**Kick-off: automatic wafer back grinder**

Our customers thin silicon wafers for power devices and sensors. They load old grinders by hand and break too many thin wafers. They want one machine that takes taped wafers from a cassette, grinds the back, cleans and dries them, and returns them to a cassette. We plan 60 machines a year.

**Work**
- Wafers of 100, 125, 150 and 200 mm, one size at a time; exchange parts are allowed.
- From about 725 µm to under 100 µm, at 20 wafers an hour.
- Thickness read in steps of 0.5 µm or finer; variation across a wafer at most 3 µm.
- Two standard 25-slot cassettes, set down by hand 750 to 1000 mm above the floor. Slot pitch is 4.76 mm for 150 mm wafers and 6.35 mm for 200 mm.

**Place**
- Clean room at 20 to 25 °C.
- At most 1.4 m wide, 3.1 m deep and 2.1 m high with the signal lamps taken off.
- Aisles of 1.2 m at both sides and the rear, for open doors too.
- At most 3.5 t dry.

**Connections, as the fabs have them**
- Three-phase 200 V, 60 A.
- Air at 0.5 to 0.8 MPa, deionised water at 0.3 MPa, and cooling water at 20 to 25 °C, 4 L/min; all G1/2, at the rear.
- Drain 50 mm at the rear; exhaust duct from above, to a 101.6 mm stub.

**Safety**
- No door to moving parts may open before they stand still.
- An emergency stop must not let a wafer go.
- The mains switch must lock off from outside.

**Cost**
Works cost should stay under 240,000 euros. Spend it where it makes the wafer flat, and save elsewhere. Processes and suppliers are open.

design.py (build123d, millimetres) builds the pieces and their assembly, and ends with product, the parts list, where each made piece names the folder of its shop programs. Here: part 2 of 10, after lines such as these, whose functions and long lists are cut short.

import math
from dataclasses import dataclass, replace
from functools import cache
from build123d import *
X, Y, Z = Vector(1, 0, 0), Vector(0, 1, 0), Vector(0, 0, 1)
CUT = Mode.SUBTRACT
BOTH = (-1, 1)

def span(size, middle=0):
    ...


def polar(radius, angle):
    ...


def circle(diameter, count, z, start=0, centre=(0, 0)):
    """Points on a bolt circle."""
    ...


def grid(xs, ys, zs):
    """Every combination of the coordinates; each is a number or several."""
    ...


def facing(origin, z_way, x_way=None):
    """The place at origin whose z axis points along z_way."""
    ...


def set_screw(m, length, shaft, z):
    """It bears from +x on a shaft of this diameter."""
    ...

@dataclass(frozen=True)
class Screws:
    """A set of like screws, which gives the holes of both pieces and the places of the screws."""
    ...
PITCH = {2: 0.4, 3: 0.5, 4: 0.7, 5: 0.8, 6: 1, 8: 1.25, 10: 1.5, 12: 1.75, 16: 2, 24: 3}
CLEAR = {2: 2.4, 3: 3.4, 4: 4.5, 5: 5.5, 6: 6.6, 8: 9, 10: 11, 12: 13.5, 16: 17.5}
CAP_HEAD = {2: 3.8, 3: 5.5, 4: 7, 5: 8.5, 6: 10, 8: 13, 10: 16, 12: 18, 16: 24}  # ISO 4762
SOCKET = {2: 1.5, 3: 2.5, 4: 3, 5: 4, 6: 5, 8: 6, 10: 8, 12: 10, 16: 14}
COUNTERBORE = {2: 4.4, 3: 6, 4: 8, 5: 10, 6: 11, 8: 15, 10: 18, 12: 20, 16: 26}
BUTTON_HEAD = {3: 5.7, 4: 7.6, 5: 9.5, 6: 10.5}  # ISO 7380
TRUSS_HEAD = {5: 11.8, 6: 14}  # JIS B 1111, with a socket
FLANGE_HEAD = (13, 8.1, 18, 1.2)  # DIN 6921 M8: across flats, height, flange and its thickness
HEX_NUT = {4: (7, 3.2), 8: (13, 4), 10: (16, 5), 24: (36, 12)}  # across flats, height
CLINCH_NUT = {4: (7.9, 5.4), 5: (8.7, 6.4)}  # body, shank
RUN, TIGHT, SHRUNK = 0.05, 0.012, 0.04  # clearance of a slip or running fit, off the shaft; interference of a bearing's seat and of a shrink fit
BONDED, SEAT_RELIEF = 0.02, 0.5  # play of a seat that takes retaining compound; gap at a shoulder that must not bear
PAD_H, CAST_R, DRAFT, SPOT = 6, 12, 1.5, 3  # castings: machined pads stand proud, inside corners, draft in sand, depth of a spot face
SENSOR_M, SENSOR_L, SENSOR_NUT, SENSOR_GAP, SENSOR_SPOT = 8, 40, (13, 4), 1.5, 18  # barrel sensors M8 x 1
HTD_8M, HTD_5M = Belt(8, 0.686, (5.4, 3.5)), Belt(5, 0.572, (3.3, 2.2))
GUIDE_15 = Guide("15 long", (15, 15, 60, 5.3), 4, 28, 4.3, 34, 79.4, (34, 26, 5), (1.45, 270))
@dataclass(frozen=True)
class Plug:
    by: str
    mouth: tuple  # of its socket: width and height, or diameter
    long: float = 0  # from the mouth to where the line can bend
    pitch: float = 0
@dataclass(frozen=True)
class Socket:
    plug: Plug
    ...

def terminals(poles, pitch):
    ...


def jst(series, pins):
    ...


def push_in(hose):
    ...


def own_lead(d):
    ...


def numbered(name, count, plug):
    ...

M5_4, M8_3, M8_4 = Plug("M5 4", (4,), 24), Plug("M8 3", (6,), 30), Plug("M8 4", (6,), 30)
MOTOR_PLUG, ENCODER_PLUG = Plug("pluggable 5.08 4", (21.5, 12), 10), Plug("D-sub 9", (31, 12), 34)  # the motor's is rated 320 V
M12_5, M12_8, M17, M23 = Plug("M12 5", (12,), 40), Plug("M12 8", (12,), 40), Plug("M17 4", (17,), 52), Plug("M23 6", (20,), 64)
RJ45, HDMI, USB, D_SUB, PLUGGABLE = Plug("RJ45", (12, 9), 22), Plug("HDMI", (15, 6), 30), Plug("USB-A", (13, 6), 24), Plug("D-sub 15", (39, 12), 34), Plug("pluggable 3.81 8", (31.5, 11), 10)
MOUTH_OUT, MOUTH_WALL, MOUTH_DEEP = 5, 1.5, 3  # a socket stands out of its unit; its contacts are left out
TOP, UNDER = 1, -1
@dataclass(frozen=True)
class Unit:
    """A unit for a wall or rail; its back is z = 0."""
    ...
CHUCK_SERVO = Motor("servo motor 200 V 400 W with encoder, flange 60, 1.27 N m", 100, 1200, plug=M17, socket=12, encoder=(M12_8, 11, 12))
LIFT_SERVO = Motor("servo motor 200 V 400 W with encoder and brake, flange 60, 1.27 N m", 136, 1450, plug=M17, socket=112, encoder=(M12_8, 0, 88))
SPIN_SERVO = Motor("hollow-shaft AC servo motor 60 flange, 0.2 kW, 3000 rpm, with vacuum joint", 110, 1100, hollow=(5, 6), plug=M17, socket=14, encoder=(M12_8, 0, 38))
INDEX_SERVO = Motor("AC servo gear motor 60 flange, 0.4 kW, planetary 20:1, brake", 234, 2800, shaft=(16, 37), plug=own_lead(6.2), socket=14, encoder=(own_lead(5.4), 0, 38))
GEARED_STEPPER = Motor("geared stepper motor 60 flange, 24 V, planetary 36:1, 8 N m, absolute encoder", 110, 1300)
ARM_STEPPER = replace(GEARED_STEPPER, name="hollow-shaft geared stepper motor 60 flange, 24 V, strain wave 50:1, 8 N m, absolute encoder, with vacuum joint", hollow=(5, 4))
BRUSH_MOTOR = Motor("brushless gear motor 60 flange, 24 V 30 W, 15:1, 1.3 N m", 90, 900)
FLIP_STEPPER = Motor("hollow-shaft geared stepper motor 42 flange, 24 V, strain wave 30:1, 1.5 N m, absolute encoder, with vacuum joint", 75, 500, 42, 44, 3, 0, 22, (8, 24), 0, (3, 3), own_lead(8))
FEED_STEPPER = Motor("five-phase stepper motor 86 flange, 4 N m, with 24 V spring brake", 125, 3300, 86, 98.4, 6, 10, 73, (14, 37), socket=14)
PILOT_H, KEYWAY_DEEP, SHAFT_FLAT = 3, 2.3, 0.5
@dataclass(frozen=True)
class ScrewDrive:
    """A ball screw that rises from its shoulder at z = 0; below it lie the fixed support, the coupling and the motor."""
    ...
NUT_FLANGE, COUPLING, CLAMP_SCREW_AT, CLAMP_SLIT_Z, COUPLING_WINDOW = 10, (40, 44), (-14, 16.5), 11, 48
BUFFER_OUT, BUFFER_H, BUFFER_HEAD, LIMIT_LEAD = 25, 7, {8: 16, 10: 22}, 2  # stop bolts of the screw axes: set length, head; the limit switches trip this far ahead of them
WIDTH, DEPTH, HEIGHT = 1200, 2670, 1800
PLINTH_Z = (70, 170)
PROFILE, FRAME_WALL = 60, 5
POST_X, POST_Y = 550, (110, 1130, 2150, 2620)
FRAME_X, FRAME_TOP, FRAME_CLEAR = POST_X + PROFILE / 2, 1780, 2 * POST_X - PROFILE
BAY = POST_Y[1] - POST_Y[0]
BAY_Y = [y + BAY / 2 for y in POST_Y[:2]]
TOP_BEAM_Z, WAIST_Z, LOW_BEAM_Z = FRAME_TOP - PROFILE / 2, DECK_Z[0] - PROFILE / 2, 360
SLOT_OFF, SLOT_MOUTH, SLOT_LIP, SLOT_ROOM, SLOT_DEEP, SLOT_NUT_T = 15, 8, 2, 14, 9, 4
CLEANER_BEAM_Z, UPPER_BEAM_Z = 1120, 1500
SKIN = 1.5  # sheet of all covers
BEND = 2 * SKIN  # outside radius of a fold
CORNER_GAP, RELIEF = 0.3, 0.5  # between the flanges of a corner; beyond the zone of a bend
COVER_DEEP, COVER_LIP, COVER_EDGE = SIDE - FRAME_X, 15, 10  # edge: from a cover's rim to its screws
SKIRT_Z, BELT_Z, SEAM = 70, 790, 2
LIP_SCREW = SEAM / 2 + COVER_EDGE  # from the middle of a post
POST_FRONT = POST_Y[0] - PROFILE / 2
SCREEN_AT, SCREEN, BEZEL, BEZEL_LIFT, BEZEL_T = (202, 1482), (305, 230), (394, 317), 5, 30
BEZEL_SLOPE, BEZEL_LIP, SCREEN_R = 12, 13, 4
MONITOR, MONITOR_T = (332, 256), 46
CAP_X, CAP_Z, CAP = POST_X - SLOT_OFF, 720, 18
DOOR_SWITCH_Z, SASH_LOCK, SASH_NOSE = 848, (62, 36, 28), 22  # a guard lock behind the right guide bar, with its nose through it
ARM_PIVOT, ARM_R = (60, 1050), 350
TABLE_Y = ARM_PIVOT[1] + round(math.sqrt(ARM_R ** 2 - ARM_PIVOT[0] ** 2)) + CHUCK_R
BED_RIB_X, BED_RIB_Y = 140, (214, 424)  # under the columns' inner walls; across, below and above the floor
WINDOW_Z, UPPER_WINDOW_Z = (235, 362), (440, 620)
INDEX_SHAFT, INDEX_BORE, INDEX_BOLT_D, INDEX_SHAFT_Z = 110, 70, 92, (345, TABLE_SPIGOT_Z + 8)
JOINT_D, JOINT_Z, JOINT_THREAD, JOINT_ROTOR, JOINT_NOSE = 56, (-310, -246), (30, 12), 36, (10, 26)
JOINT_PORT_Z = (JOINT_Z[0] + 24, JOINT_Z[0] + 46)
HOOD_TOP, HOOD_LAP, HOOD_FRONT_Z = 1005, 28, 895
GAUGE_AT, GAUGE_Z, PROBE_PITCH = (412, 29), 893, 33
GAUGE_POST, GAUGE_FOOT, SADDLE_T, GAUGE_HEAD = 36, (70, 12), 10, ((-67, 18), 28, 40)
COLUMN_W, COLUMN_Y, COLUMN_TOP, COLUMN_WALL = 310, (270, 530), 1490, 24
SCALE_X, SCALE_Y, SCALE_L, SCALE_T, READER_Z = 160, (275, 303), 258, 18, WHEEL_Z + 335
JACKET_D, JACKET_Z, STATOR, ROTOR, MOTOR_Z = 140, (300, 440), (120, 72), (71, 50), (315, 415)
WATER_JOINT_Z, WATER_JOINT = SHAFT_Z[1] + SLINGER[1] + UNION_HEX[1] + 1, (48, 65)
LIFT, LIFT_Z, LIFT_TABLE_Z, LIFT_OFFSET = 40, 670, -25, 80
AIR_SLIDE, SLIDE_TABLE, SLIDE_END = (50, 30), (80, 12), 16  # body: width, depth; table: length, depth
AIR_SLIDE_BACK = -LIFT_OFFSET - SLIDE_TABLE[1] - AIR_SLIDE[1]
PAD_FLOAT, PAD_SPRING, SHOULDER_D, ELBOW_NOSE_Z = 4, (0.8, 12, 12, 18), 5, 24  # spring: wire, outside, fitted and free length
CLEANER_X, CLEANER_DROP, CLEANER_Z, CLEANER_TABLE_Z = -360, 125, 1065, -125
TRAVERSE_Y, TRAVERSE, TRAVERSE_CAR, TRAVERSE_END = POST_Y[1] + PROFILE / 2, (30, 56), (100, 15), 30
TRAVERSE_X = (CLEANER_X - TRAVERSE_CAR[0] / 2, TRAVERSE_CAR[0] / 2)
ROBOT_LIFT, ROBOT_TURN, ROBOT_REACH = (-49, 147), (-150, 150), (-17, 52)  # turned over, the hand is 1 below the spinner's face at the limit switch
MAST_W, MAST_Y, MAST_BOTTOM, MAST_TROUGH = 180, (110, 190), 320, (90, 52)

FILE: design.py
ROBOT_RAIL_X, ROBOT_RAIL_L, ROBOT_RUNNER_Z, MAST_LIP = 64, 280, 450, 2.5
ROBOT_RAIL_Z = ROBOT_RUNNER_Z + sum(ROBOT_LIFT) / 2
CARRIAGE_Y, CARRIAGE_Z, SHELF_T, RUNNER_PAD_X = (60, MAST_Y[0] - GUIDE_15.high), (410, 515), 15, (44, 86)
ROBOT_SCREW_Y, ROBOT_NUT_Z = 128, 475
ROBOT_DRIVE = ScrewDrive(16, 350, (28, 50, 48, 40, 38, 5), (12, 42), (10, 22), (44, 10, 36, 17, 44, 4), LIFT_SERVO, 64, Screws(8, 30, 15, grid(span(36), 48, -27), -Z))
ROBOT_SCREW_AT = Pos(0, ROBOT_SCREW_Y, MAST_BOTTOM - ROBOT_DRIVE.seat())
ROBOT_BOSS_W, ROBOT_BOSS_Y, ROBOT_BOSS_Z = 76, ROBOT_SCREW_Y + 29, (ROBOT_NUT_Z + SPOT, CARRIAGE_Z[1])
ROBOT_STOPS = [Screws(8, 12, 0, [(-27, ROBOT_SCREW_Y + 18, z)], Z * s, head="Stop") for s, z in zip(BOTH, (ROBOT_NUT_Z, CARRIAGE_Z[1]))]  # they meet the ends of the mast's trough
ROBOT_LIMITS = [facing((0, ROBOT_BOSS_Y + 1, z + travel - s * LIMIT_LEAD), -Y) for s, z, travel in zip(BOTH, ROBOT_BOSS_Z, ROBOT_LIFT)]  # they sense the nut's boss
ROBOT_LIMIT_SEAT, MAST_SLOT, SUPPORT_ROOM, MAST_CORNER = MAST_Y[1] - ROBOT_BOSS_Y - 1, 24, 25, 9
TURN_MOTOR, TURN_ROTOR_D, TURN_BORE = (110, 85), 80, 20
DRUM_D, DRUM_WALL, DRUM_Z, DRUM_TOP = 130, 12, (CARRIAGE_Z[1] + TURN_MOTOR[1], 806), 818
TURN_MOTOR_SCREWS = Screws(5, 30, SHELF_T, circle(95, 4, CARRIAGE_Z[1] - SHELF_T, 45), -Z, SPOT)
DRUM_SCREWS = Screws(5, 20, 10, circle(65, 4, DRUM_Z[0] + 10))
DRUM_CAP_SCREWS = Screws(5, 16, 6, circle(DRUM_D - DRUM_WALL, 4, DRUM_Z[1] + 6), sink=6)
LINK, FOLD = 140, 87  # length of each link; its angle to the line of reach as drawn
DRUM_SPIGOT = 2
REACH_MOTOR_AT = Pos(Z=DRUM_Z[1] - DRUM_SPIGOT)
LINK_FLOOR, LINK_WALL, LINK_LID, LID_SCREW_AT, LID_BOSS = 10, 2.5, 5, [(64, -7), (100, -9)], 8
UPPER_ARM_D, UPPER_ARM_Z, FOREARM_D, FOREARM_Z = (86, 56), (820, 843), (54, 60), (850, 874)
UPPER_TEETH, UPPER_BELT_Z, FORE_TEETH, FORE_BELT_Z = (46, 23), (831.5, 841.5), (16, 32), (861.5, 873.5)  # HTD 5M belts, 455 and 405 long
UPPER_PULLEYS, FORE_PULLEYS = HTD_5M.tips(*UPPER_TEETH), HTD_5M.tips(*FORE_TEETH)
TOOTH_RUNOUT = 0.2  # of a milled groove, past the toothed rim
LINK_BELT_T, IDLER_AT, IDLER, IDLER_THROW = 1.7, (100, 17), (16, 11), 1.5  # a roller on an eccentric bush tensions the forearm's belt
IDLER_Z, LID_RECESS = (FOREARM_Z[0] + LINK_FLOOR, FORE_BELT_Z[1] + 1.5), 2  # the forearm's lid is hollowed over belt and idler
IDLER_SINK = 5
IDLER_SCREW = Screws(3, 16, IDLER_Z[1] - IDLER_SINK - IDLER_Z[0], [(IDLER_AT[0] + IDLER_THROW, IDLER_AT[1], IDLER_Z[1] - IDLER_SINK)], sink=IDLER_SINK)
SHOULDER_BEARING, LINK_BEARING = (40, 52, 7), (15, 21, 4)
NECK_D, NECK_BOLT_D, HUB_D, HUB_FLANGE = 33, 27, 22, (40, 4)
POST_FOOT, POST_JOURNAL = 14, LINK_BEARING[0] - BONDED  # a post's foot is pressed into its link; its bearings slide on and are bonded
POST_BORE, POST_SEAT, LEAD_WAY, LEAD_GROOVE, LEAD_R = 10, 8, 7, 38, 47  # the wrist's wires and tube pass a slot in the drum's cap, the links and their hollow posts
POST_MOUTH, LEAD_ARCH, ELBOW_DOME, DOME_H, DOME_WALL = 2.5, 18, (50, 30, 42), 20, 3  # they leave the elbow by a rounded mouth, in a free arch under a dome of the lid
SHOULDER_SCREWS = Screws(3, 16, 10, circle(32, 4, DRUM_TOP + 10), sink=10)
HUB_SCREWS = Screws(3, 6, 2, circle(32, 4, UPPER_ARM_Z[1] + 2, 45), sink=3)
ELBOW_SCREWS = Screws(3, 12, 6.5, circle(NECK_BOLT_D, 3, FOREARM_Z[0] + 6.5), sink=3.5)
HAND_Z, HAND_R, HAND_PLY, HAND_W, HAND_GAP = 923, 245, 0.6, 100, 60  # hand_r: from the wrist's pivot to the wafer's centre
HAND_T, HAND_PORT_X, HAND_CHANNEL, FLIP_Z = 3 * HAND_PLY, 86, 5, HAND_Z + 4  # three bonded sheets
WRIST_W, WRIST_X, WRIST_Z, WRIST_T, WRIST_SKIN = 84, (-68, 53), 881, 8, 1
WRIST_SCREWS = Screws(3, 12, 4.5, circle(NECK_BOLT_D, 3, WRIST_Z + 4.5), sink=3.5)
FLIP_AT = facing((WRIST_X[1] - WRIST_T, 0, FLIP_Z), X, Z)
FLIP_SCREWS = Screws(3, 8, 4, circle(FLIP_STEPPER.bolts, 4, 4, 45), sink=4)
HAND_CLAMP_X, HAND_CLAMP_D = (55, 73, 98), 32
HAND_PORTS = [FLIP_AT * facing((0, 0, FLIP_STEPPER.shaft[1]), -Z), facing((HAND_PORT_X, 0, HAND_Z), -Z)]
HAND_CLAMP_SCREW = set_screw(4, 10, FLIP_STEPPER.shaft[0] - 2 * SHAFT_FLAT, 17).at(FLIP_AT)
HAND_SCREWS = Screws(3, 8, HAND_T, grid(span(12, HAND_PORT_X), span(20), HAND_Z - HAND_T), -Z, head="Button")

# ---- Electrics, on a chassis in the rear bay: x and z as in the machine.
CHASSIS_W, CHASSIS_Y, CHASSIS_Z, CHASSIS_T = 1000, 2398, (310, 1650), 3
CHASSIS_SCREWS = Screws(6, 10, CHASSIS_T, grid(span(2 * CAP_X), POST_Y[3] - PROFILE / 2 - CHASSIS_T, (420, 1560)), -Y)
CHASSIS_FLOOR_T, CABLE_ENTRY, ENTRY_WALL, SUPPLY_GROMMET = 2, (150, 64), 3, (50, 40)  # a floor shuts the electrics off from the hoses, which pass under its middle
CABLE_ENTRIES, SUPPLY_ENTRY = grid(span(276), CHASSIS_Y + 38, CHASSIS_Z[0]), (-400, 2530, CHASSIS_Z[0])
BAFFLE_W, BAFFLE_Y, BAFFLE_LAP = 860, CHASSIS_Y - CHASSIS_T - 3, 10  # under the roof, between the cable ladders: it shuts them off from the grinding bay
UNIT_EAR, UNIT_EAR_T = 20, 3
DIN, DIN_L, DIN_Z = (35, 27, 7.5, 1), 840, (490, 785, 1120)  # top-hat rail: width, over the hat, height, thickness
DIN_SCREWS = Screws(4, 8, DIN[3], grid(span(520), 0, DIN[3]), head="Button")
DUCT, DUCT_WALL, DUCT_X, DUCT_Z = (60, 80), 2, 462, (345, 635, 935, 1275)  # two upright ducts and four across
FINGER, FINGER_PITCH, DUCT_GAP = 15, 25, 60  # gap: fingers are broken out this far to each side of a line
MAIN_AT, ISOLATOR_Z, ISOLATOR_D, ISOLATOR_SHAFT = (-360, DIN_Z[0]), DEPTH - CHASSIS_Y - 4, 64, (12, 60)  # the main breaker's handle stands through the left rear door
PAIR, TRIPLE, EARTH = terminals(2, 5), terminals(3, 3.5), terminals(1, 6)
BUS = {"bus in": RJ45, "bus out": RJ45}
ENABLE = {"enable in": PAIR, "enable out": PAIR}  # safe stop, looped from drive to drive
WALL_UNITS = {
    "Spindle inverter": Unit((150, 232, 200), [(270, 1500), (-270, 1500)], {(UNDER, 22): {"earth": EARTH, **ENABLE, "standstill": PAIR, **BUS}, (UNDER, 55): {"mains": terminals(3, 10), "motor": terminals(4, 10)}}),
    "Servo drive": Unit((150, 168, 195), [(90, 1468), (-90, 1468)], {(UNDER, 20): {"mains": terminals(3, 8), "earth": EARTH, **ENABLE, "standstill": PAIR, **numbered("limit", 2, TRIPLE), **BUS},
                                                                     (UNDER, 40): numbered("encoder", 4, ENCODER_PLUG), (UNDER, 60): numbered("axis", 4, MOTOR_PLUG)}),
}
RAIL_UNITS = {
    "Main breaker": Unit((76, 130, 70), [MAIN_AT], {(TOP, 40): {"line": terminals(3, 25)}, (UNDER, 40): {"load": terminals(3, 25)}, (UNDER, 18): {"tap": terminals(2, 8), "pump tap": terminals(3, 8)}}),
    "Earth terminals": Unit((70, 50, 60), [(-280, DIN_Z[0])], {(TOP, 36): {"supply": terminals(1, 9)}, (TOP, 18): numbered("earth", 6, EARTH), (UNDER, 36): {"frame": terminals(1, 9)}}),
    "Control breaker": Unit((36, 85, 68), [(-215, DIN_Z[0])], {(UNDER, 30): {"line": terminals(2, 18)}, (TOP, 30): {"load": terminals(2, 18)}}),
    "Contactor": Unit((55, 114, 130), [(-140, DIN_Z[0]), (-60, DIN_Z[0])], {(UNDER, 55): {"lower": terminals(3, 17)}, (TOP, 55): {"upper": terminals(3, 17)}, (TOP, 22): {"coil": terminals(4, 8)}}),
    "Breaker row": Unit((270, 85, 68), [(160, DIN_Z[0])], {(UNDER, 40): {"busbar": terminals(3, 18)}, (UNDER, 18): {"starter": terminals(3, 10)}, (TOP, 18): {"earth": EARTH, "start": PAIR},
                                                          (TOP, 42): {**numbered("branch", 4, terminals(3, 17)), "pump": terminals(4, 10)}}),
    "Power supply": Unit((85, 125, 128), [(-350, DIN_Z[1])], {(UNDER, 40): {"mains": terminals(2, 8), "earth": EARTH}, (TOP, 40): {"output": terminals(2, 8)}}),
    "Terminal row": Unit((120, 70, 50), [(-220, DIN_Z[1])], {(TOP, 28): {"feed": terminals(2, 8), **dict.fromkeys(("steppers 1", "gauges", "computer", "screen", "steppers 2"), PAIR)},
                                                            (UNDER, 28): dict.fromkeys(("board", "module", "relay"), PAIR)}),
    "Safety relay": Unit((67.5, 99, 109), [(-120, DIN_Z[1])], {(UNDER, 20): {"coil 1": terminals(4, 4), "supply": PAIR}, (UNDER, 30): numbered("inlet", 2, PAIR), (UNDER, 40): {"coil 2": terminals(4, 4)},
                                                              (UNDER, 50): {"leak": TRIPLE}, (UNDER, 60): {"dump": terminals(4, 4)},
                                                              (TOP, 30): {"inputs": terminals(13, 3)}, (TOP, 43): numbered("standstill", 4, PAIR), (TOP, 55): {"grinding": PAIR, "handling": PAIR}}),
    "Bus module": Unit((140, 100, 70), [(-10, DIN_Z[1])], {(TOP, 35): {"signals": terminals(16, 3.5), **BUS}, (UNDER, 35): {**numbered("link", 3, terminals(5, 3.5)), "pump": PAIR, "supply": PAIR}}),
    "Stepper drive": Unit((150, 170, 110), [(-110, DIN_Z[2]), (-280, DIN_Z[2])], {(UNDER, 22): {**ENABLE, "supply": PAIR, **BUS, "second in": PAIR, "second out": PAIR},  # the second enable is for axes 3 and 4
                                                                                  (UNDER, 55): numbered("axis", 4, PLUGGABLE)}),
    "Gauge amplifier": Unit((120, 130, 110), [(45, DIN_Z[2])], {(UNDER, 22): {"supply": PAIR, **BUS}, (UNDER, 55): numbered("head", 4, M12_5)}),
    "Computer": Unit((250, 170, 130), [(250, DIN_Z[2])], {(UNDER, 22): {"supply": PAIR, "touch": USB, "picture": HDMI, "bus out": RJ45}, (UNDER, 55): numbered("scale", 2, D_SUB)}),
}
EARTH_STUD = Screws(6, 10, 1.5, [(1.5 - FRAME_CLEAR / 2, POST_Y[3], CHASSIS_Z[0] + 60)], X)

# ---- Interlock board: it gathers stop button, sash and doors in three circuits of two channels, feeds the sensors, and switches tower and fans.
DOOR_GUARDS, SIDE_DOORS = [f"door {n}" for n in range(1, 7)], 4  # the safety relay unlocks the side doors; only a key opens the rear ones
GUARDS = ["stop", "sash", *DOOR_GUARDS]
SENSED = [*[f"limit {n}" for n in range(1, 5)], "index", "arm 1", "arm 2", "cassette 1", "cassette 2", "air"]
SENSOR_NETS, SWITCHED = [name.upper().replace(" ", "") for name in SENSED], ["GREEN", "AMBER", "RED", "FANS"]
BOARD_NETS = {
    "stop": ["A0", "STOP_A", "B0", "STOP_B"], "sash": ["A0", "SASH_A", "B0", "SASH_B", "SASH_UNLOCK", "GND"],
    **{name: [f"A{k}", f"A{k + 1}", f"B{k}", f"B{k + 1}", *["UNLOCK", "GND"] * (k < SIDE_DOORS)] for k, name in enumerate(DOOR_GUARDS)},
    "relay": ["A0", "B0", "STOP_A", "STOP_B", "SASH_A", "SASH_B", f"A{len(DOOR_GUARDS)}", f"B{len(DOOR_GUARDS)}", "KEY1", "KEY2", "UNLOCK", "SASH_UNLOCK", "GND"],
    "key": ["KEY1", "KEY2"],
    "signals": ["STOP_OK", "GUARDS_OK", *SENSOR_NETS, *[net + "_ON" for net in SWITCHED]],
    **{name: ["+24V_S", net, "GND"] for name, net in zip(SENSED, SENSOR_NETS)},
    "tower": ["+24V", *SWITCHED[:3]], "fan 1": ["+24V", "FANS"], "fan 2": ["+24V", "FANS"], "lamp": ["+24V", "GND", ""], "supply": ["+24V_IN", "GND"],
}
BOARD_SERIES = {**dict.fromkeys(BOARD_NETS, "XH"), **dict.fromkeys(("key", "tower", "lamp"), "XA"), "supply": "VH"}  # sockets with unlike pins differ in series or pin count
BOARD_PLUGS = [(name, jst(BOARD_SERIES[name], len(nets))) for name, nets in BOARD_NETS.items()]
BOARD = Unit((240, 72, 1.6), [(230, DIN_Z[1])], {(TOP, 4.6): dict(BOARD_PLUGS[:len(GUARDS) + 3]), (UNDER, 4.6): dict(BOARD_PLUGS[len(GUARDS) + 3:])})
BOARD_Z, BOARD_LEDGE = 22, 3  # in its carrier

# ---- Vacuum unit and valves, under the deck
FLOOR_W, FLOOR_Y, FLOOR_T = 1038, (240, 1128), 5
FLOOR_Z = PLINTH_Z[1] + FLOOR_T
PUMP_MOUNT, MOUNT_STUD = (30, 20), 10  # rubber buffers keep the pump's shaking from the plinth
PUMP_AT, PUMP_AXIS_Z, SEPARATOR_AT, SEPARATOR = Pos(340, 500, FLOOR_Z + PUMP_MOUNT[1]), 110, Pos(340, 880, FLOOR_Z), (160, 370)
RECEIVER_AT, RECEIVER = Pos(-165, 400, FLOOR_Z), (180, 450)  # it floats the spindles for 5 s after the air fails; they brake in 3
PUMP_SCREWS = Screws(8, 16, 10, grid(span(150), span(220), 10))
SEPARATOR_SCREWS, RECEIVER_SCREWS = [Screws(6, 14, 6, circle(d + 26, 3, 6)) for d, _ in (SEPARATOR, RECEIVER)]
VALVE_PANEL_X, VALVE_PANEL_Y, VALVE_PANEL_H = -330, (260, 990), 330
VALVE_PANEL_SCREWS = Screws(6, 10, CHASSIS_T, grid(VALVE_PANEL_X + 25, (380, 870), FLOOR_Z + CHASSIS_T))
VALVE_BLOCK, VALVE_BASE, VALVE_Z = (160, 90, 110), 70, 370
TUBE_3, TUBE_4, TUBE_6, TUBE_8, TUBE_12, TUBE_16, TUBE_25 = map(push_in, (3, 4, 6, 8, 12, 16, 25))
VALVE_UNITS = {
    "Air service unit": Unit((180, 60, 100), [(360, VALVE_Z)], {(UNDER, 20): {"outlet": TUBE_12, "dump": M12_5, "switch": M12_5, "inlet": TUBE_12}, (TOP, 20): {"bearings": TUBE_8}}),
    "Water valve block": Unit(VALVE_BLOCK, [(550, VALVE_Z)], {
        (UNDER, 22): {"rinse": TUBE_6, "seal": TUBE_6, **numbered("wheel", 2, TUBE_8), **numbered("feed", 2, TUBE_8), **numbered("return", 2, TUBE_8)},
        (UNDER, 52): {"link": M12_5, "cooling out": TUBE_12, "cooling in": TUBE_16, "inlet": TUBE_16}, (TOP, 50): {"flush": TUBE_6}}),
    "Vacuum valve block": Unit(VALVE_BLOCK, [(725, VALVE_Z)], {
        (UNDER, 20): {**numbered("disc", 3, TUBE_6), **numbered("ring", 3, TUBE_6), **numbered("arm", 2, TUBE_4)},
        (UNDER, 50): {"link": M12_5, "wand": TUBE_6, "pump": TUBE_25}, (TOP, 20): {"hand": TUBE_3}, (TOP, 50): {"release": TUBE_6, "spinner": TUBE_6, "flush": TUBE_6}}),
    "Air valve block": Unit(VALVE_BLOCK, [(900, VALVE_Z)], {
        (UNDER, 22): dict.fromkeys([f"{slide} {way}" for slide in ("arm 1", "arm 2", "cleaner", "traverse") for way in ("out", "home")], TUBE_4),
        (UNDER, 52): {**numbered("gauge", 4, TUBE_4), "link": M12_5, **{slide + " ends": M8_4 for slide in ("arm 1", "arm 2", "cleaner", "traverse")}, "inlet": TUBE_12},
        (TOP, 45): {"dry": TUBE_6, "spinner out": TUBE_4, "spinner ends": M8_4, "spinner home": TUBE_4, "release": TUBE_6}}),
}

# ---- Trays under the deck and through the bed
TRAY, TRAY_WALL_L, TIE_SLOT = (700, 140, 50), 400, (20, CLEAR[6])  # the walls stop short of the ends, where lines turn off
TRAY_STATIONS, TRAY_SLOT_PITCH = (-335, -195, -65, 65, 195, 335), 24
CROSS_TRAY_AT, TUNNEL_JOINT = (-124, 1060), TABLE_Y + BED_RIB_Y[0]
FLOOR_TRAYS = [Pos(*CROSS_TRAY_AT, FLOOR_Z), *[Pos(x, CROSS_TRAY_AT[1] - (TRAY[0] + TRAY[1]) / 2, FLOOR_Z) * Rot(Z=90) for x in span(TRAY[0] - TRAY[1], CROSS_TRAY_AT[0])]]
TUNNEL_TRAYS = [Pos(0, y, WINDOW_Z[0]) * Rot(Z=90) for y in span(TRAY[0], TUNNEL_JOINT)]
TRAY_SCREWS = Screws(6, 8, SKIN, [tuple((place * Pos(TRAY_STATIONS[k], 0, SKIN)).position) for place, k in zip(TUNNEL_TRAYS, (0, 4))], head="Truss")
TRAY_FOOT = (30, 20, WINDOW_Z[0] - PLINTH_Z[1])
LADDER, LADDER_BACK, RUNG, RUNG_PITCH, LADDER_WINDOW, RUNG_SLOTS = (1120, 50, 42), 70, 40, 180, 36, 22
RUNGS = [k * RUNG_PITCH for k in range(-3, 4)]
LADDER_X, LADDER_Y, LADDER_Z = (FRAME_CLEAR - LADDER[1]) / 2, 1825, 1688
RISERS = [facing((s * (FRAME_X - 4), POST_Y[2] + (PROFILE + LADDER[1]) / 2, 940), X * -s, Z) for s in BOTH]
ROOF_LADDERS = [Pos(s * LADDER_X, y, LADDER_Z) * Rot(Z=90 * s) for s, y in ((-1, LADDER_Y), (1, LADDER_Y), (1, LADDER_Y - LADDER[0]))]
LADDER_SCREWS = Screws(5, 10, SKIN, grid((RUNGS[1], RUNGS[-2]), SKIN - LADDER[1] / 2, LADDER_BACK - 8), Y, head="Button")
GROMMET_HOLE, GROMMET_BORE, GROMMET_LIP = 16, 8.6, 2
GROMMET = GROMMET_HOLE + 2 * GROMMET_LIP
GAUGE_GROMMETS = [Pos(s * (GAUGE_AT[0] - 15), GAUGE_AT[1], HOOD_TOP) for s in (1, -1)]
HUB_PLUG_D, HUB_PLUG_Z, HUB_PLUG_BORE = INDEX_BORE + 6, (685, 710), 24  # it grips the chucks' lines at the top of the index shaft
TIE_MOUNT = (20, 4)
COLUMN_MOUNT = facing((COLUMN_W / 2, 400, 1230), X, Z)
PANEL_TIE_Y, PANEL_TIE_Z = (930, 690), 475  # on the back of the valve panel, for the robot
FAN_TIE_Y, PARTITION_TIE = 2540, (-260, TRAVERSE_Y + 16)
FLOOR_TIE_X, FLOOR_TIE_Y = (-130, 40, 240, 380), 262  # along the front of the floor plate
LINK_MOUNT_X, WRIST_MOUNT_X = 82, -34
DECK_DUCTS = {"arms": (0, ARM_PIVOT[1] + 30), "nozzles": (-450, 1080), "pillar": (440, 170)}

LOWER_COVER = (BAY - SEAM, BELT_Z - SEAM - SKIRT_Z)
ROOF, REAR_ROOF = [(2 * FRAME_X, length) for length in (BAY - SEAM, DEPTH - COVER_DEEP - POST_Y[2] - SEAM / 2)]  # flush with the frame, for the doors' seals
HINGE_IN, HINGE_OUT, HINGE_H, HINGE_FOOT, KNUCKLE_D, HINGE_PIN = 6, COVER_DEEP + 5, 44, 24, 10, 6  # the pin from the post's middle line and face
HINGE_FOOT_H = HINGE_H + 34
HINGE_SCREWS = Screws(5, 10, 3, grid(HINGE_FOOT - 7, span(HINGE_H + 18), 3), head="Button")
DOOR_BACK, DOOR_OPEN, HINGE_END = 5, 100, 150  # a door's rim from the frame; hinges from its top and bottom
EDGE_CLIP, EDGE_BULB, EDGE_SQUEEZE = (1, 8), 8, 1  # push-on seal round a door: wall and depth of its clip, width of its bulb
SIDE_DOOR, REAR_DOOR = (BAY, HEIGHT - BELT_Z), (POST_X, 1490)
SIDE_WINDOW, WINDOW_PITCH, WINDOWS_AT = (365, 680), 425, (BAY / 2, 1370 - HEIGHT)  # from the hinge post and from the top
WINDOW_LAP, WINDOW_T = 12, 4
PULL, PULL_IN, PULL_DOWN = (30, 100), 50, 890
SWITCH, SWITCH_IN, SWITCH_DOWN = (90, (-30, 10), 15), 80, HEIGHT - TOP_BEAM_Z - SLOT_OFF  # guard lock: length, edges from its lead, depth
TONGUE, TONGUE_Y, RELEASE_AT, RELEASE_D = (12, 3, 10), -20, (19, 0), 8  # a triangular key releases it through a hole in the door
SWITCH_SCREWS = Screws(5, 10, 3, grid(span(70), sum(SWITCH[1]) / 2, 3), sink=SWITCH[2] - 3, head="Button")
FAN_CUT, FAN_AT, FAN_DEEP = (177, 177), [(280, -790), (280, -1340)], 70
REAR_FACE, REAR_TAB = DEPTH - COVER_DEEP, 60
REAR_CORNERS = [(name, high, Pos(Z=low + high / 2) * Rot(Y=turn)) for name, low, high in (("Rear cover", BELT_Z, SIDE_DOOR[1]), ("Rear skirt", SKIRT_Z, LOWER_COVER[1])) for turn in (180, 0)]
LOWER_COVERS = [("Lower cover", LOWER_COVER, facing((s * FRAME_X, y, SKIRT_Z + LOWER_COVER[1] / 2), X * s, Y * s)) for s in BOTH for y in BAY_Y]
ROOFS = [(name, size, Pos(0, y, FRAME_TOP)) for name, size, y in (("Front roof", ROOF, BAY_Y[0]), ("Middle roof", ROOF, BAY_Y[1]), ("Rear roof", REAR_ROOF, REAR_FACE - REAR_ROOF[1] / 2))]
SIDES = {-1: "left", 1: "right"}
DOORS = [(f"{SIDES[s]} {bay} door", facing((s * FRAME_X, POST_Y[1] + end * BAY, HEIGHT), X * s, Y * s), SIDE_DOOR, -s * end) for s in BOTH for end, bay in zip(BOTH, ("handling", "grinding"))]
DOORS += [(f"{SIDES[s]} rear door", facing((s * POST_X, REAR_FACE, HEIGHT), Y, -X), REAR_DOOR, s) for s in BOTH]
PORT_PANEL = (2 * POST_X - SEAM, HEIGHT - REAR_DOOR[1] - SEAM - SKIRT_Z)
PORT_PANEL_Z = SKIRT_Z + PORT_PANEL[1] / 2
PORT_PANEL_AT = facing((0, REAR_FACE, PORT_PANEL_Z), Y, -X)
PORT_PANEL_SCREWS = Screws(4, 8, SKIN, grid(span(2 * (POST_X - LIP_SCREW)), (5, 85), SKIN), Z, COVER_DEEP, "Button")
PORT_D, GLAND_AT, GLAND_D = 27, (400, 45, COVER_DEEP), 40
VENT_PORT_AT, VENT_PORT_D = (-220, 45, COVER_DEEP), 36  # the vacuum pump's air
PORTS = [(name, (x, 45, COVER_DEEP)) for name, x in (("Port fitting", -150), ("Water inlet valve", -80), ("Water inlet valve", -10), ("Return valve", 60), ("Water port", 130))]  # air, grinding water, cooling water in and out, waste
INLET_BODY, INLET_COIL = (36, 46), (30, 34)  # the inlet valves shut the water off where it comes in, at a leak, a stop or a power cut
DRIP_TRAY, DRIP_TRAY_T, LEAK_SENSOR = (500, 250, 25), 0.8, (30, 12)  # under all the joints at the ports
DRIP_TRAY_AT = Pos(30, DEPTH - 4 - DRIP_TRAY[1] / 2, PLINTH_Z[1])
LEAK_SENSOR_AT = Pos(180, CHASSIS_Y + 52, PLINTH_Z[1] + DRIP_TRAY_T)
PARTITION_Z = (CLEANER_BEAM_Z + PROFILE / 2, FRAME_TOP - 2)
PARTITION_SCREWS = Screws(5, 10, SKIN, grid(span(2 * CAP_X), TRAVERSE_Y + SKIN, (1200, 1620)), Y, head="Button", nut="Slot", slot=Z)
VENTS, VENT, VENT_X, VENT_Z = 7, (8, 28), 410, 1742
TOWER_AT, TOWER_POLE, TOWER_LAMP = (-512, 150), (28, 150), (50, 45)
TOWER_THREAD, TOWER_BORE = (22, 10), 16
LEAD_HOLE, LEAD_BORE, LEAD_HOLE_X, LEAD_PITCH = 10, 7, 430, 20  # in the frame's top tubes, and in the grommets that line them

# ---- Where cables and hoses end, in each unit's own coordinates.
FITTING_L, SPINDLE_SOCKET_Z = 18, 26
CYLINDER_PLUGS = {"out": TUBE_4, "home": TUBE_4, "ends": own_lead(4)}  # two hoses, and the lead of the switches at both ends of the stroke
SOCKETS = {
    **{name: unit.sockets() for name, unit in {**WALL_UNITS, **RAIL_UNITS, **VALVE_UNITS, "Interlock board": BOARD}.items()},
    **{name + " motor": motor.sockets() for name, motor in (("Chuck", CHUCK_SERVO), ("Robot lift", LIFT_SERVO), ("Spinner", SPIN_SERVO), ("Index", INDEX_SERVO),
                                                            ("Arm", ARM_STEPPER), ("Cleaner", BRUSH_MOTOR), ("Flip", FLIP_STEPPER), ("Feed", FEED_STEPPER))},
    **dict.fromkeys(("Index sensor", "Arm sensor", "Cassette sensor", "Robot limit switch"), {"cable": Socket(own_lead(3.5), (0, 0, -SENSOR_L), -Z)}),
    "Feed limit switch": {"cable": Socket(M8_3, (0, 0, -SENSOR_L), -Z)},
    **{name: {way: Socket(plug, (x, AIR_SLIDE_BACK + 18, min(travel, 0) - SLIDE_TABLE[0] / 2 - SLIDE_END - MOUTH_OUT), -Z) for (way, plug), x in zip(CYLINDER_PLUGS.items(), (-14, 14, 0))}
       for name, travel in (("Lift slide", -LIFT), ("Cleaner slide", CLEANER_DROP))},
    **{name: {"cable": Socket(terminals(poles, 4), (0, 0, -deep), -Z)} for name, poles, deep in (("Stop switch", 4, 46), ("Key switch", 2, 46), ("Power lamp", 2, 26))},
    **{name: {"hose": Socket(plug, (0, 0, z), Z * math.copysign(1, z))} for name, plug, z in (("Spindle fitting", TUBE_8, FITTING_L), ("Bowl fitting", TUBE_16, FITTING_L),
                                                                                            ("Wand elbow", TUBE_6, -14), ("Port fitting", TUBE_12, -18), ("Water port", TUBE_16, -18), ("Vent port", TUBE_25, -18))},
    "Pad elbow": {"hose": Socket(TUBE_4, (-18, 0, ELBOW_NOSE_Z), -X)},
    "Spinner nozzle": {"hose": Socket(TUBE_6, (0, -20, 12), -Y)},
    "Geared stepper": GEARED_STEPPER.sockets(),
    "Turn motor": {name: Socket(plug, (-TURN_MOTOR[0] / 2 - MOUTH_OUT, 0, CARRIAGE_Z[1] + z), -X) for name, plug, z in (("cable", M17, 20), ("encoder", M12_8, 44))},
    "Traverse cylinder": {way: Socket(plug, (TRAVERSE_X[0] - TRAVERSE_END - MOUTH_OUT, TRAVERSE_Y + y, CLEANER_BEAM_Z + z), -X)
                          for (way, plug), (y, z) in zip(CYLINDER_PLUGS.items(), ((14, 0), (28, 0), (21, 14)))},
    "Chuck joint": {zone: Socket(TUBE_6, (0, JOINT_D / 2 + MOUTH_OUT, z), Y) for zone, z in zip(("disc", "ring"), JOINT_PORT_Z)},
    "Water joint": {"hose": Socket(TUBE_8, (0, -24 - MOUTH_OUT, WATER_JOINT_Z + 55), -Y)},
    "Spindle stator": {"cable": Socket(replace(own_lead(4), pitch=4), (0, sum(STATOR) / 4, MOTOR_Z[1]), Z)},
    "Spindle socket": {"cable": Socket(M23, (0, -28, SPINDLE_SOCKET_Z), -Y), "cups": Socket(Plug("solder", (4,), 0, 4.5), (0, 0, -10), -Z)},
    "Gauge head": {name: Socket(plug, (x, 0, SADDLE_T + GAUGE_HEAD[2] + MOUTH_OUT), Z) for name, plug, x in (("cable", M5_4, -8), ("hose", TUBE_4, -22))},
    "Scale reader": {"cable": Socket(own_lead(5.4), (SCALE_X + 11, SCALE_Y[0] - 9, READER_Z - 28 - MOUTH_OUT), -Z)},
    "Sash switch": {"cable": Socket(own_lead(4), (0, POST_FRONT + SASH_LOCK[1], DOOR_SWITCH_Z), Y)},
    "Door switch": {"cable": Socket(own_lead(4), (0, 0, 0), -Z)},
    "Water inlet valve": {"hose": Socket(TUBE_16, (0, 0, -INLET_BODY[1] - MOUTH_OUT), -Z), "cable": Socket(own_lead(4), (0, (INLET_BODY[0] + INLET_COIL[1]) / 2, -INLET_BODY[1] - MOUTH_OUT), -Z)},
    "Return valve": {"hose": Socket(TUBE_12, (0, 0, -INLET_BODY[1] - MOUTH_OUT), -Z)},
    "Leak sensor": {"cable": Socket(own_lead(3.5), (0, 0, LEAK_SENSOR[1]), Z)},
    "Tower pole": {"cable": Socket(own_lead(4), (0, 0, TOWER_POLE[1] - 10), -Z)},
    "Filter fan": {"cable": Socket(own_lead(4), (0, 60 + MOUTH_OUT, -20), Y)},
    "Touch screen": {name: Socket(plug, (x, 90, BEZEL_T - BEZEL_LIP - MONITOR_T - MOUTH_OUT), -Z) for name, plug, x in (("picture", HDMI, 85), ("touch", USB, 115), ("supply", PAIR, 140))},
    "Vacuum pump": {"cable": Socket(Plug("screw", (8,), 2, 1), (-45 - MOUTH_OUT, 0, PUMP_AXIS_Z + 105), -X), "seal": Socket(TUBE_6, (-95 - MOUTH_OUT, 170, PUMP_AXIS_Z), -X),
                    **{name: Socket(TUBE_25, (x, 170, PUMP_AXIS_Z + 110), Z) for name, x in zip(("inlet", "outlet"), span(90))}},
    "Separator": {f"port {n}": Socket(plug, (*polar(SEPARATOR[0] / 2 + MOUTH_OUT, angle), z), Vector(polar(1, angle)))
                  for n, (plug, angle, z) in enumerate(((TUBE_25, -78, 340), (TUBE_16, 190, 100), (TUBE_16, 120, 205), (TUBE_25, 225, 340)), 1)},  # from the pump; from the spinner, under water as a trap; overflow; air
    "Air receiver": {"inlet": Socket(TUBE_8, (-RECEIVER[0] / 2 - MOUTH_OUT, 0, 400), -X),
                     **{f"bearing {n}": Socket(TUBE_8, (x, RECEIVER[0] / 2 + MOUTH_OUT, 70), Y) for n, x in enumerate(span(20), 1)}},
}

# ======== Features. Each adds to, or cuts from, the part that is being built.
SKETCH_PLANE = {"x": Plane.YZ, "y": Plane.XZ, "z": Plane.XY}  # sketch coordinates: (y, z), (x, z), (x, y)
ALONG = {"x": X, "y": Y, "z": Z}
TAPPED = []  # mouth, diameter, pitch and depth of each thread that has been drawn


def pad(face, axis, ends, mode=Mode.ADD):
    """Extrudes a sketch between two coordinates on an axis."""
    extrude(Pos(ALONG[axis] * min(ends)) * (SKETCH_PLANE[axis] * face), abs(ends[1] - ends[0]), dir=ALONG[axis], mode=mode)

def outline(points, r=0):
    with BuildSketch(mode=Mode.PRIVATE) as sketch:
        Polygon(*points, align=None)
        if r:
            fillet(sketch.vertices(), r)
    return sketch.sketch


def sharp(sketch):
    """The corners of a sketch, without the points where one arc runs on into the next."""
    ends = [(edge @ t, edge % t) for edge in sketch.edges() for t in (0, 1)]
    return [v for v in sketch.vertices() if Vector.cross(*[way for at, way in ends if (at - Vector(v)).length < 0.001]).length > 0.01]


def prism(points, axis, ends, mode=Mode.ADD, r=0):
    pad(outline(points, r), axis, ends, mode)


def oblong(us, vs, r=0):
    return outline([(min(us), min(vs)), (max(us), min(vs)), (max(us), max(vs)), (min(us), max(vs))], r)


def block(xs, ys, zs, mode=Mode.ADD, r=0, axis="z"):
    """A box between coordinates; r rounds the edges that run along the axis."""
    us, vs, ends = {"x": (ys, zs, xs), "y": (xs, zs, ys), "z": (xs, ys, zs)}[axis]
    pad(oblong(us, vs, r), axis, ends, mode)


def cast_form(sketch, zs, r, mode=Mode.ADD):
    """A body or room of a casting: a sketch between two heights, rounded at both."""
    for face in sketch.faces():
        solid = Solid.extrude(Pos(Z=zs[0]) * face, Z * (zs[1] - zs[0]))
        add(solid.fillet(r, solid.edges().filter_by(Plane.XY)), mode=mode)


def drafted(sketch, zs):
    """It narrows downward from the parting."""
    extrude(Pos(Z=zs[1]) * sketch, zs[1] - zs[0], dir=-Z, taper=DRAFT)


def disc(d, ends, mode=Mode.ADD, at=((0, 0),), axis="z", bore=0):
    """Round bosses, rings or holes along an axis."""
    with BuildSketch(mode=Mode.PRIVATE) as sketch:
        with Locations(*[p[:2] for p in at]):
            Circle(d / 2)
            if bore:
                Circle(bore / 2, mode=CUT)
    pad(sketch.sketch, axis, ends, mode)


def spun(*corners):
    """The solid of an outline of (diameter, z) corners about z."""
    return Solid.revolve(Face(Wire.make_polygon([(d / 2, 0, z) for d, z in corners])), 360, Axis.Z)


def turned(*corners, mode=Mode.ADD, at=(Location(),)):
    add([place * spun(*corners) for place in at], mode=mode)


def stairs(z, steps):
    """The corners of steps that start at z; each step is (diameter, the z where it ends)."""
    return [(d, level) for (d, end), start in zip(steps, [z, *(end for _, end in steps)]) for level in (start, end)]


def stepped(z, *steps, mode=Mode.ADD, at=(Location(),)):
    """A stepped shaft or bore."""
    turned((0, z), *stairs(z, steps), (0, steps[-1][1]), mode=mode, at=at)


def lathed(z, outside, inside=(), lead=0.5):
    """A piece of steps outside and inside; its ends, shoulders and mouths have a lead-in."""
    points = [Vector(d / 2, level) for d, level in stairs(z, outside) + stairs(z, inside or [(0, outside[-1][1])])[::-1]]
    corners = []
    for a, b, c in zip(points[-1:] + points, points, points[1:] + points):
        chamfered = lead and b.X and (b - a).cross(c - b).Z > 0 and min((b - a).length, (c - b).length) > 2.5 * lead
        corners += [b + (p - b).normalized() * lead for p in (a, c)] if chamfered else [b]
    turned(*[(2 * p.X, p.Y) for p in corners])


def neck(root, ends):
    """A groove round a turned piece."""
    disc(2 * root, ends, CUT, bore=root)


def ring_groove(seal, bore, z):
    neck(bore - 2 * seal.depth(), span(seal.width(), z))


def ring_seat(seal, *places):
    """A counterbore round a passage, for an O-ring between two faces."""
    stepped(-seal.depth(), (seal.bore + 2 * seal.cord, 0), mode=CUT, at=places)


def face_groove(seal, z):
    """For an O-ring in a face that looks down."""
    middle = seal.bore + seal.cord
    disc(middle + seal.width(), (z, z + seal.depth()), CUT, bore=middle - seal.width())


def teeth(belt, count, ends):
    width, deep = belt.groove
    with BuildSketch(mode=Mode.PRIVATE) as grooves:
        with PolarLocations(belt.tips(count)[0] / 2, count):
            SlotOverall(2 * deep, width)
    pad(grooves.sketch, "z", ends, CUT)


def hexagon(across, ends, mode=Mode.ADD):
    prism([polar(across / math.sqrt(3), 60 * k) for k in range(6)], "z", ends, mode)


def drill(*sets):
    """Clearance holes and counterbores."""
    for s in sets:
        stepped(-s.grip, (CLEAR[s.m], 0), *[(COUNTERBORE[s.m] + 2 * (s.head == "Sealing"), s.sink)] * bool(s.sink), mode=CUT, at=s.places())


def slot(screws, angle, play):
    """Upright clearance holes, drawn out so that a belt can be tensioned."""
    ends = [screws.places(depth)[0].position.Z for depth in (0, screws.grip)]
    with BuildSketch(mode=Mode.PRIVATE) as slots:
        with Locations(*[seat[:2] for seat in screws.seats]):
            SlotCenterToCenter(play, CLEAR[screws.m], rotation=angle)
    pad(slots.sketch, "z", ends, CUT)


def core_size(d, pitch):
    return round(d - pitch + 0.01, 1)


def threaded(d, pitch, depth, mouths, blind=True):
    """Tapped holes; blind ones are drilled two pitches deeper."""
    stepped(-depth - 2 * pitch * blind, *[(core_size(d, pitch), -depth)] * blind, (d, 0), mode=CUT, at=mouths)
    TAPPED.extend((mouth, d, pitch, depth) for mouth in mouths)


def tap(*sets, through=0):
    """The tapped holes of screws, blind or through a plate of that thickness, or the holes at their nuts."""
    for s in sets:
        if s.nut:
            stepped(-s.grip, (CLINCH_NUT[s.m][1] if s.nut == "Clinch" else CLEAR[s.m], 0), mode=CUT, at=s.places())
        else:
            threaded(s.m, PITCH[s.m], through or s.length - s.grip + 2 * PITCH[s.m], s.places(s.grip), not through)


def eye_holes(m, points, through=0):
    """For eye bolts."""
    threaded(m, PITCH[m], through or 2 * m, [Pos(p) for p in points], not through)


def sensor_seat(mouths, wall, spot=0):
    threaded(SENSOR_M, 1, wall, mouths, False)
    if spot:
        stepped(0, (SENSOR_SPOT, spot), mode=CUT, at=mouths)


def folded(corners, t, axis, ends, radii=None):
    """A bent sheet section. The corners lie on one face, the metal to their left; bends have an inside radius of t unless radii names them."""
    points = [Vector(*c) for c in corners]
    ways = [(b - a).normalized() for a, b in zip(points, points[1:])]
    edges, tips = [], []
    for offset in (0, t):
        start = last = points[0] + Z.cross(ways[0]) * offset
        for k, (a, b) in enumerate(zip(ways, ways[1:]), 1):
            turn = math.atan2(a.cross(b).Z, a.dot(b))
            hand, inside = math.copysign(1, turn), (radii or {}).get(k, t)
            radius = inside + t * (hand > 0)
            centre = points[k] - a * radius * math.tan(abs(turn) / 2) + Z.cross(a) * hand * radius
            arc = [centre - Z.cross(w) * (hand * radius - offset) for w in (a, (a + b).normalized(), b)]
            edges += [Edge.make_line(last, arc[0]), Edge.make_three_point_arc(*arc)]
            last = arc[2]
        tips.append((start, points[-1] + Z.cross(ways[-1]) * offset))
        edges.append(Edge.make_line(last, tips[-1][1]))
    pad(Face(Wire(edges + [Edge.make_line(a, b) for a, b in zip(*tips)])), axis, ends)


def tray(xs, ys, rims, lip=0):
    """A cover with closed corners and its face at z = COVER_DEEP. rims: where its sides and its ends stop; the sides may turn in to a lip."""
    (x0, x1), (y0, y1), top = xs, ys, COVER_DEEP
    sides = [(x1, rims[0]), (x1, top), (x0, top), (x0, rims[0])]
    folded([(x1 - lip, rims[0]), *sides, (x0 + lip, rims[0])] if lip else sides, SKIN, "y", (y0 + BEND, y1 - BEND))
    folded([(y1, rims[1]), (y1, top), (y0, top), (y0, rims[1])], SKIN, "x", (x0 + BEND, x1 - BEND))
    ears = [oblong(xs, wall) for wall in ((y0, y0 + SKIN), (y1 - SKIN, y1))]
    ears += [oblong(wall, (y0 + SKIN + CORNER_GAP, y1 - SKIN - CORNER_GAP)) for wall in ((x0, x0 + SKIN), (x1 - SKIN, x1))]
    pad(Sketch(ears), "z", (rims[1], top - BEND - RELIEF))


def piped(d, corners, r, bore=0):
    """A tube along straight legs with bends of radius r."""
    with BuildLine(mode=Mode.PRIVATE) as path:
        FilletPolyline(*corners, radius=r)
    start = Plane(corners[0], z_dir=Vector(corners[1]) - Vector(corners[0]))
    sweep(Face(Wire.make_circle(d / 2, start), [Wire.make_circle(bore / 2, start)] if bore else []), path.wire())


def socketed(sockets, deep=MOUTH_DEEP):
    """The collars of a bought unit's sockets, terminals and push-in ports."""
    def section(width, height=0):
        return Face.make_rect(width, height) if height else Face(Wire.make_circle(width / 2))

    for socket in sockets.values():
        mouth, pitch, place = socket.plug.mouth, socket.plug.pitch, facing(socket.at, socket.out)
        extrude(place * section(*[size + 2 * MOUTH_WALL for size in mouth]), MOUTH_OUT + 3, dir=-socket.out)
        if socket.plug.by == "ferrule":
            row = mouth[0] - mouth[1]
            stepped(-deep, (0.6 * mouth[1], 0), mode=CUT, at=[place * Pos(X=k * pitch - row / 2) for k in range(round(row / pitch) + 1)])
        else:
            extrude(place * section(*mouth), deep, dir=-socket.out, mode=CUT)


def tie_slots(points, axis, ends, size=TIE_SLOT):
    with BuildSketch(mode=Mode.PRIVATE) as slots:
        with Locations(*[p[:2] for p in points]):
            SlotOverall(*size)
    pad(slots.sketch, axis, ends, CUT)


# ======== Fasteners
@cache
def make_screw(head, m, length):
    with BuildPart() as screw:
        if head == "Set":
            turned((0, -length), (0.8 * m, -length), (m, 0.1 * m - length), (m, 0), (0, 0))
            hexagon(m / 2, (-0.4 * length, 0), CUT)
            return screw.part
        d, high = (CAP_HEAD[m], m) if head == "Cap" else ((TRUSS_HEAD if head == "Truss" else BUTTON_HEAD)[m], 0.55 * m)
        crown = [(d, 0.9 * high), (0.9 * d, high)] if head == "Cap" else [(d, 0.15 * high), (0.8 * d, 0.65 * high), (0.5 * d, high)]
        turned((0, -length), (0.8 * m, -length), (m, 0.1 * m - length), (m, 0), (d, 0), *crown, (0, high))
        hexagon(SOCKET[m] * (1 if head == "Cap" else 0.8), (0.45 * high, high), CUT)
    return screw.part


def make_sealing_screw(s):
    """The O-ring under its head is drawn as one with it."""
    with BuildPart() as screw:
        stepped(-s.length, (s.m, 0), (CAP_HEAD[s.m] + 1, s.m))
        hexagon(SOCKET[s.m], (s.m / 2, s.m), CUT)
    return screw.part


def make_flange_screw(s):
    across, high, flange, t = FLANGE_HEAD
    with BuildPart() as screw:
        turned((0, -s.length), (0.8 * s.m, -s.length), (s.m, 0.1 * s.m - s.length), (s.m, 0), (flange, 0), (flange, t), (across - 1, 2 * t), (0, 2 * t))
        hexagon(across, (0, high))
    return screw.part


def make_stop_screw(s):
    """With its lock nut and the polyurethane face of its head."""
    with BuildPart() as screw:
        stepped(-s.length, (s.m, BUFFER_OUT - BUFFER_H), (BUFFER_HEAD[s.m], BUFFER_OUT))
        for start in (0, BUFFER_OUT - BUFFER_H - HEX_NUT[s.m][1]):
            hexagon(HEX_NUT[s.m][0], (start, start + HEX_NUT[s.m][1]))
    return screw.part


@cache
def make_nut(kind, m):
    """The face that bears lies on z = 0, the nut above it."""
    with BuildPart() as nut:
        if kind == "Hex":
            hexagon(HEX_NUT[m][0], (0, HEX_NUT[m][1]))
        elif kind == "Clinch":
            stepped(-0.9, (CLINCH_NUT[m][1], 0), (CLINCH_NUT[m][0], 2))
        else:  # hammer nut
            disc(SLOT_ROOM - 1, (0, SLOT_NUT_T))
            block(span(SLOT_MOUTH - 0.2), span(SLOT_ROOM), (0, SLOT_NUT_T), Mode.INTERSECT)
            disc(SLOT_MOUTH - 0.4, (0.5 - SLOT_LIP, 0))
        disc(m, span(40), CUT)
    return nut.part


def make_o_ring(seal):
    with BuildPart() as ring:
        Torus((seal.bore + seal.cord) / 2, seal.cord / 2)
    return ring.part


def make_lip_seal(size):
    """A shaft seal or wiper (shaft, seat, width); its lip and its rim press."""
    shaft, seat, width = size
    with BuildPart() as seal:
        turned((seat - 3, 0), (seat + 0.3, 0), (seat + 0.3, width), (shaft - 0.3, width), (shaft - 0.3, width - 1), (shaft + 2, width - 2), (seat - 3, width - 2))
    return seal.part


def make_sensor(nut):
    """It looks up from z = 0; its lock nut begins this far behind the face."""
    with BuildPart() as sensor:
        lathed(-SENSOR_L, [(SENSOR_M, 0)])
        hexagon(SENSOR_NUT[0], (-nut - SENSOR_NUT[1], -nut))
    return sensor.part


# ======== Bought units
def rail_section(guide, play=0):
    w, h = guide.rail[0] / 2 + play, guide.rail[1]
    half = [(w, 0), (w, 0.45 * h), (w - 0.1 * h, 0.6 * h), (w, 0.8 * h), (w, h + play)]
    return half + [(-y, z) for y, z in reversed(half)]


def make_rail(guide, length):
    with BuildPart() as rail:
        prism(rail_section(guide), "x", span(length))
        drill(guide.rail_screws(length, 0))
    return rail.part


def make_runner(guide):
    with BuildPart() as runner:
        block(span(0.7 * guide.length), span(guide.width), (guide.gap, guide.high))
        block(span(guide.length), span(guide.width - 1), (guide.gap, guide.high - 1))  # end caps with wipers
        if guide.m > 3:  # grease nipple
            stepped(0, (7, 3), (4, 5), (6, 8), at=[facing((guide.length / 2, 0, guide.high - 7), X)])
        prism(rail_section(guide, RUN), "x", span(guide.length), CUT)
        disc(guide.m, (guide.high - guide.holes[2], guide.high), CUT, guide.block_screws(0, 0).seats)
    return runner.part


def keyway(motor, ends):
    """DIN 6885"""
    block(span(motor.key), (0, motor.shaft[0] / 2 + KEYWAY_DEEP), ends, CUT)


def keyed_bore(motor, ends):
    disc(motor.shaft[0], ends, CUT)
    keyway(motor, ends)


def make_motor_case(motor, *tapped):
    with BuildPart() as case:
        block(span(motor.square), span(motor.square), (-motor.length, 0))
        chamfer(case.edges().filter_by(Axis.Z), 0.04 * motor.square)
        disc(motor.pilot - RUN, (0, PILOT_H))
        socketed(motor.sockets())
        disc(motor.shaft[0] + 0.1, (-motor.length / 2, PILOT_H), CUT)
        if motor.hollow:
            disc(motor.hollow[0], (-motor.length, 0), CUT)
        if tapped:
            tap(*tapped)
        else:
            drill(replace(motor.screws(), sink=motor.length))
            for x, y, z in motor.screws().seats:
                block((x - math.copysign(3, x), 2 * x), (y - math.copysign(3, y), 2 * y), (-motor.length, z), CUT)
    return case.part


def make_motor_shaft(motor):
    d, length = motor.shaft
    with BuildPart() as shaft:
        disc(d, (-motor.length / 2, length))
        if motor.key:
            block(span(motor.key), (0, d / 2 + 2), (length - 18, length - 2))
        else:
            block((d / 2 - SHAFT_FLAT, d), span(d), (length - 11, length - 2), CUT)
        if motor.hollow:
            disc(motor.hollow[0], (-motor.length, length), CUT)
    return shaft.part


def make_ball_screw(drive):
    with BuildPart() as screw:
        stepped(drive.joint() + 2, (drive.end[0], -drive.journal[1]), (drive.journal[0], 0), (drive.d, drive.thread))
        if drive.keyed():
            block(span(drive.motor.key), (0, drive.end[0] / 2 + 2), span(16, drive.joint() + 12))
    return screw.part


def make_ball_nut(drive):
    body, length, flange, flats, *_ = drive.nut
    with BuildPart() as nut:
        stepped(-NUT_FLANGE, (flange, 0), (body - RUN, length - NUT_FLANGE))
        stepped(0, (7, 3), (4, 5), (6, 8), at=[facing((flange / 2 - 1, 0, -NUT_FLANGE / 2), X)])  # grease nipple
        block(span(2 * flange), span(flats), span(2 * length), Mode.INTERSECT)
        disc(drive.d + 0.2, span(2 * length), CUT)
        drill(drive.nut_screws())
    return nut.part


def make_screw_support(drive):
    square, _, pilot, deep, *_ = drive.support
    with BuildPart() as support:
        block(span(square), span(square), (drive.seat(), -2), r=4)
        disc(pilot - RUN, (drive.seat() - deep, drive.seat()))
        disc(1.5 * drive.journal[0] + 0.1, (drive.seat() - deep, 0), CUT)
        drill(drive.support_screws())
    return support.part


def make_ring(outside, bore, ends):
    with BuildPart() as ring:
        disc(outside, ends, bore=bore)
    return ring.part


def make_support_sleeve(drive):
    return make_ring(1.5 * drive.journal[0], drive.journal[0], (-drive.journal[1], 0))


def make_coupling(drive):
    """Each hub is slit, and its own screw M4 draws it shut."""
    d, h, (y, z) = COUPLING[0], COUPLING[1] / 2, CLAMP_SCREW_AT
    with BuildPart() as coupling:
        stepped(-h, (d, -8), (d - 8, -6), (d, -3), (d - 8, -1.5), (d, 1.5), (d - 8, 3), (d, 6), (d - 8, 8), (d, h))
        disc(drive.end[0], (0, h), CUT)
        disc(drive.motor.shaft[0], (-h, 0), CUT)
        keyway(drive.motor, (-h, h * drive.keyed()))
        for s in BOTH:
            block(span(1), (-d, 0), (s * CLAMP_SLIT_Z, s * h), CUT)
            block(span(d), (-d, 0), span(1, s * CLAMP_SLIT_Z), CUT)
            disc(COUNTERBORE[4], (6, d), CUT, [(y, s * z)], "x")
            add(facing((6, y, s * z), X) * make_screw("Cap", 4, 16))
    return coupling.part


def make_screw_housing(drive):
    """Carries support and motor in line; the coupling is reached through a cross bore."""
    face, foot = drive.motor_place().position.Z, drive.foot
    with BuildPart() as housing:
        block(span(drive.housing), span(drive.housing), (face, drive.seat()), r=4)
        block(span(drive.housing), (0, max(y for _, y, _ in foot.seats) + 1.5 * foot.m), (drive.seat() - foot.grip, drive.seat()), r=4)
        stepped(face, (drive.motor.pilot, face + PILOT_H + 2), (max(drive.support[2], COUPLING[0]) + 6, drive.joint() + COUPLING[1] / 2 + 2), (drive.support[2], drive.seat()), mode=CUT)
        disc(COUPLING_WINDOW, span(drive.housing), CUT, [(0, drive.joint())], "x")
        tap(drive.support_screws(), drive.motor.screws(20).at(drive.motor_place()))
        drill(foot)
    return housing.part


def bearing_race(size, play):
    """The line on which the two rings of a bearing (bore, outside, width) meet."""
    bore, outside, width = size
    middle, rise = (bore + outside) / 2 + play, (outside - bore) / 8
    return [(middle, 0), (middle, 0.3 * width), (middle + rise, width / 2), (middle, 0.7 * width), (middle, width)]


def make_inner_ring(size, *tapped):
    with BuildPart() as ring:
        turned((size[0], size[2]), (size[0], 0), *bearing_race(size, -RUN))
        tap(*tapped)
    return ring.part
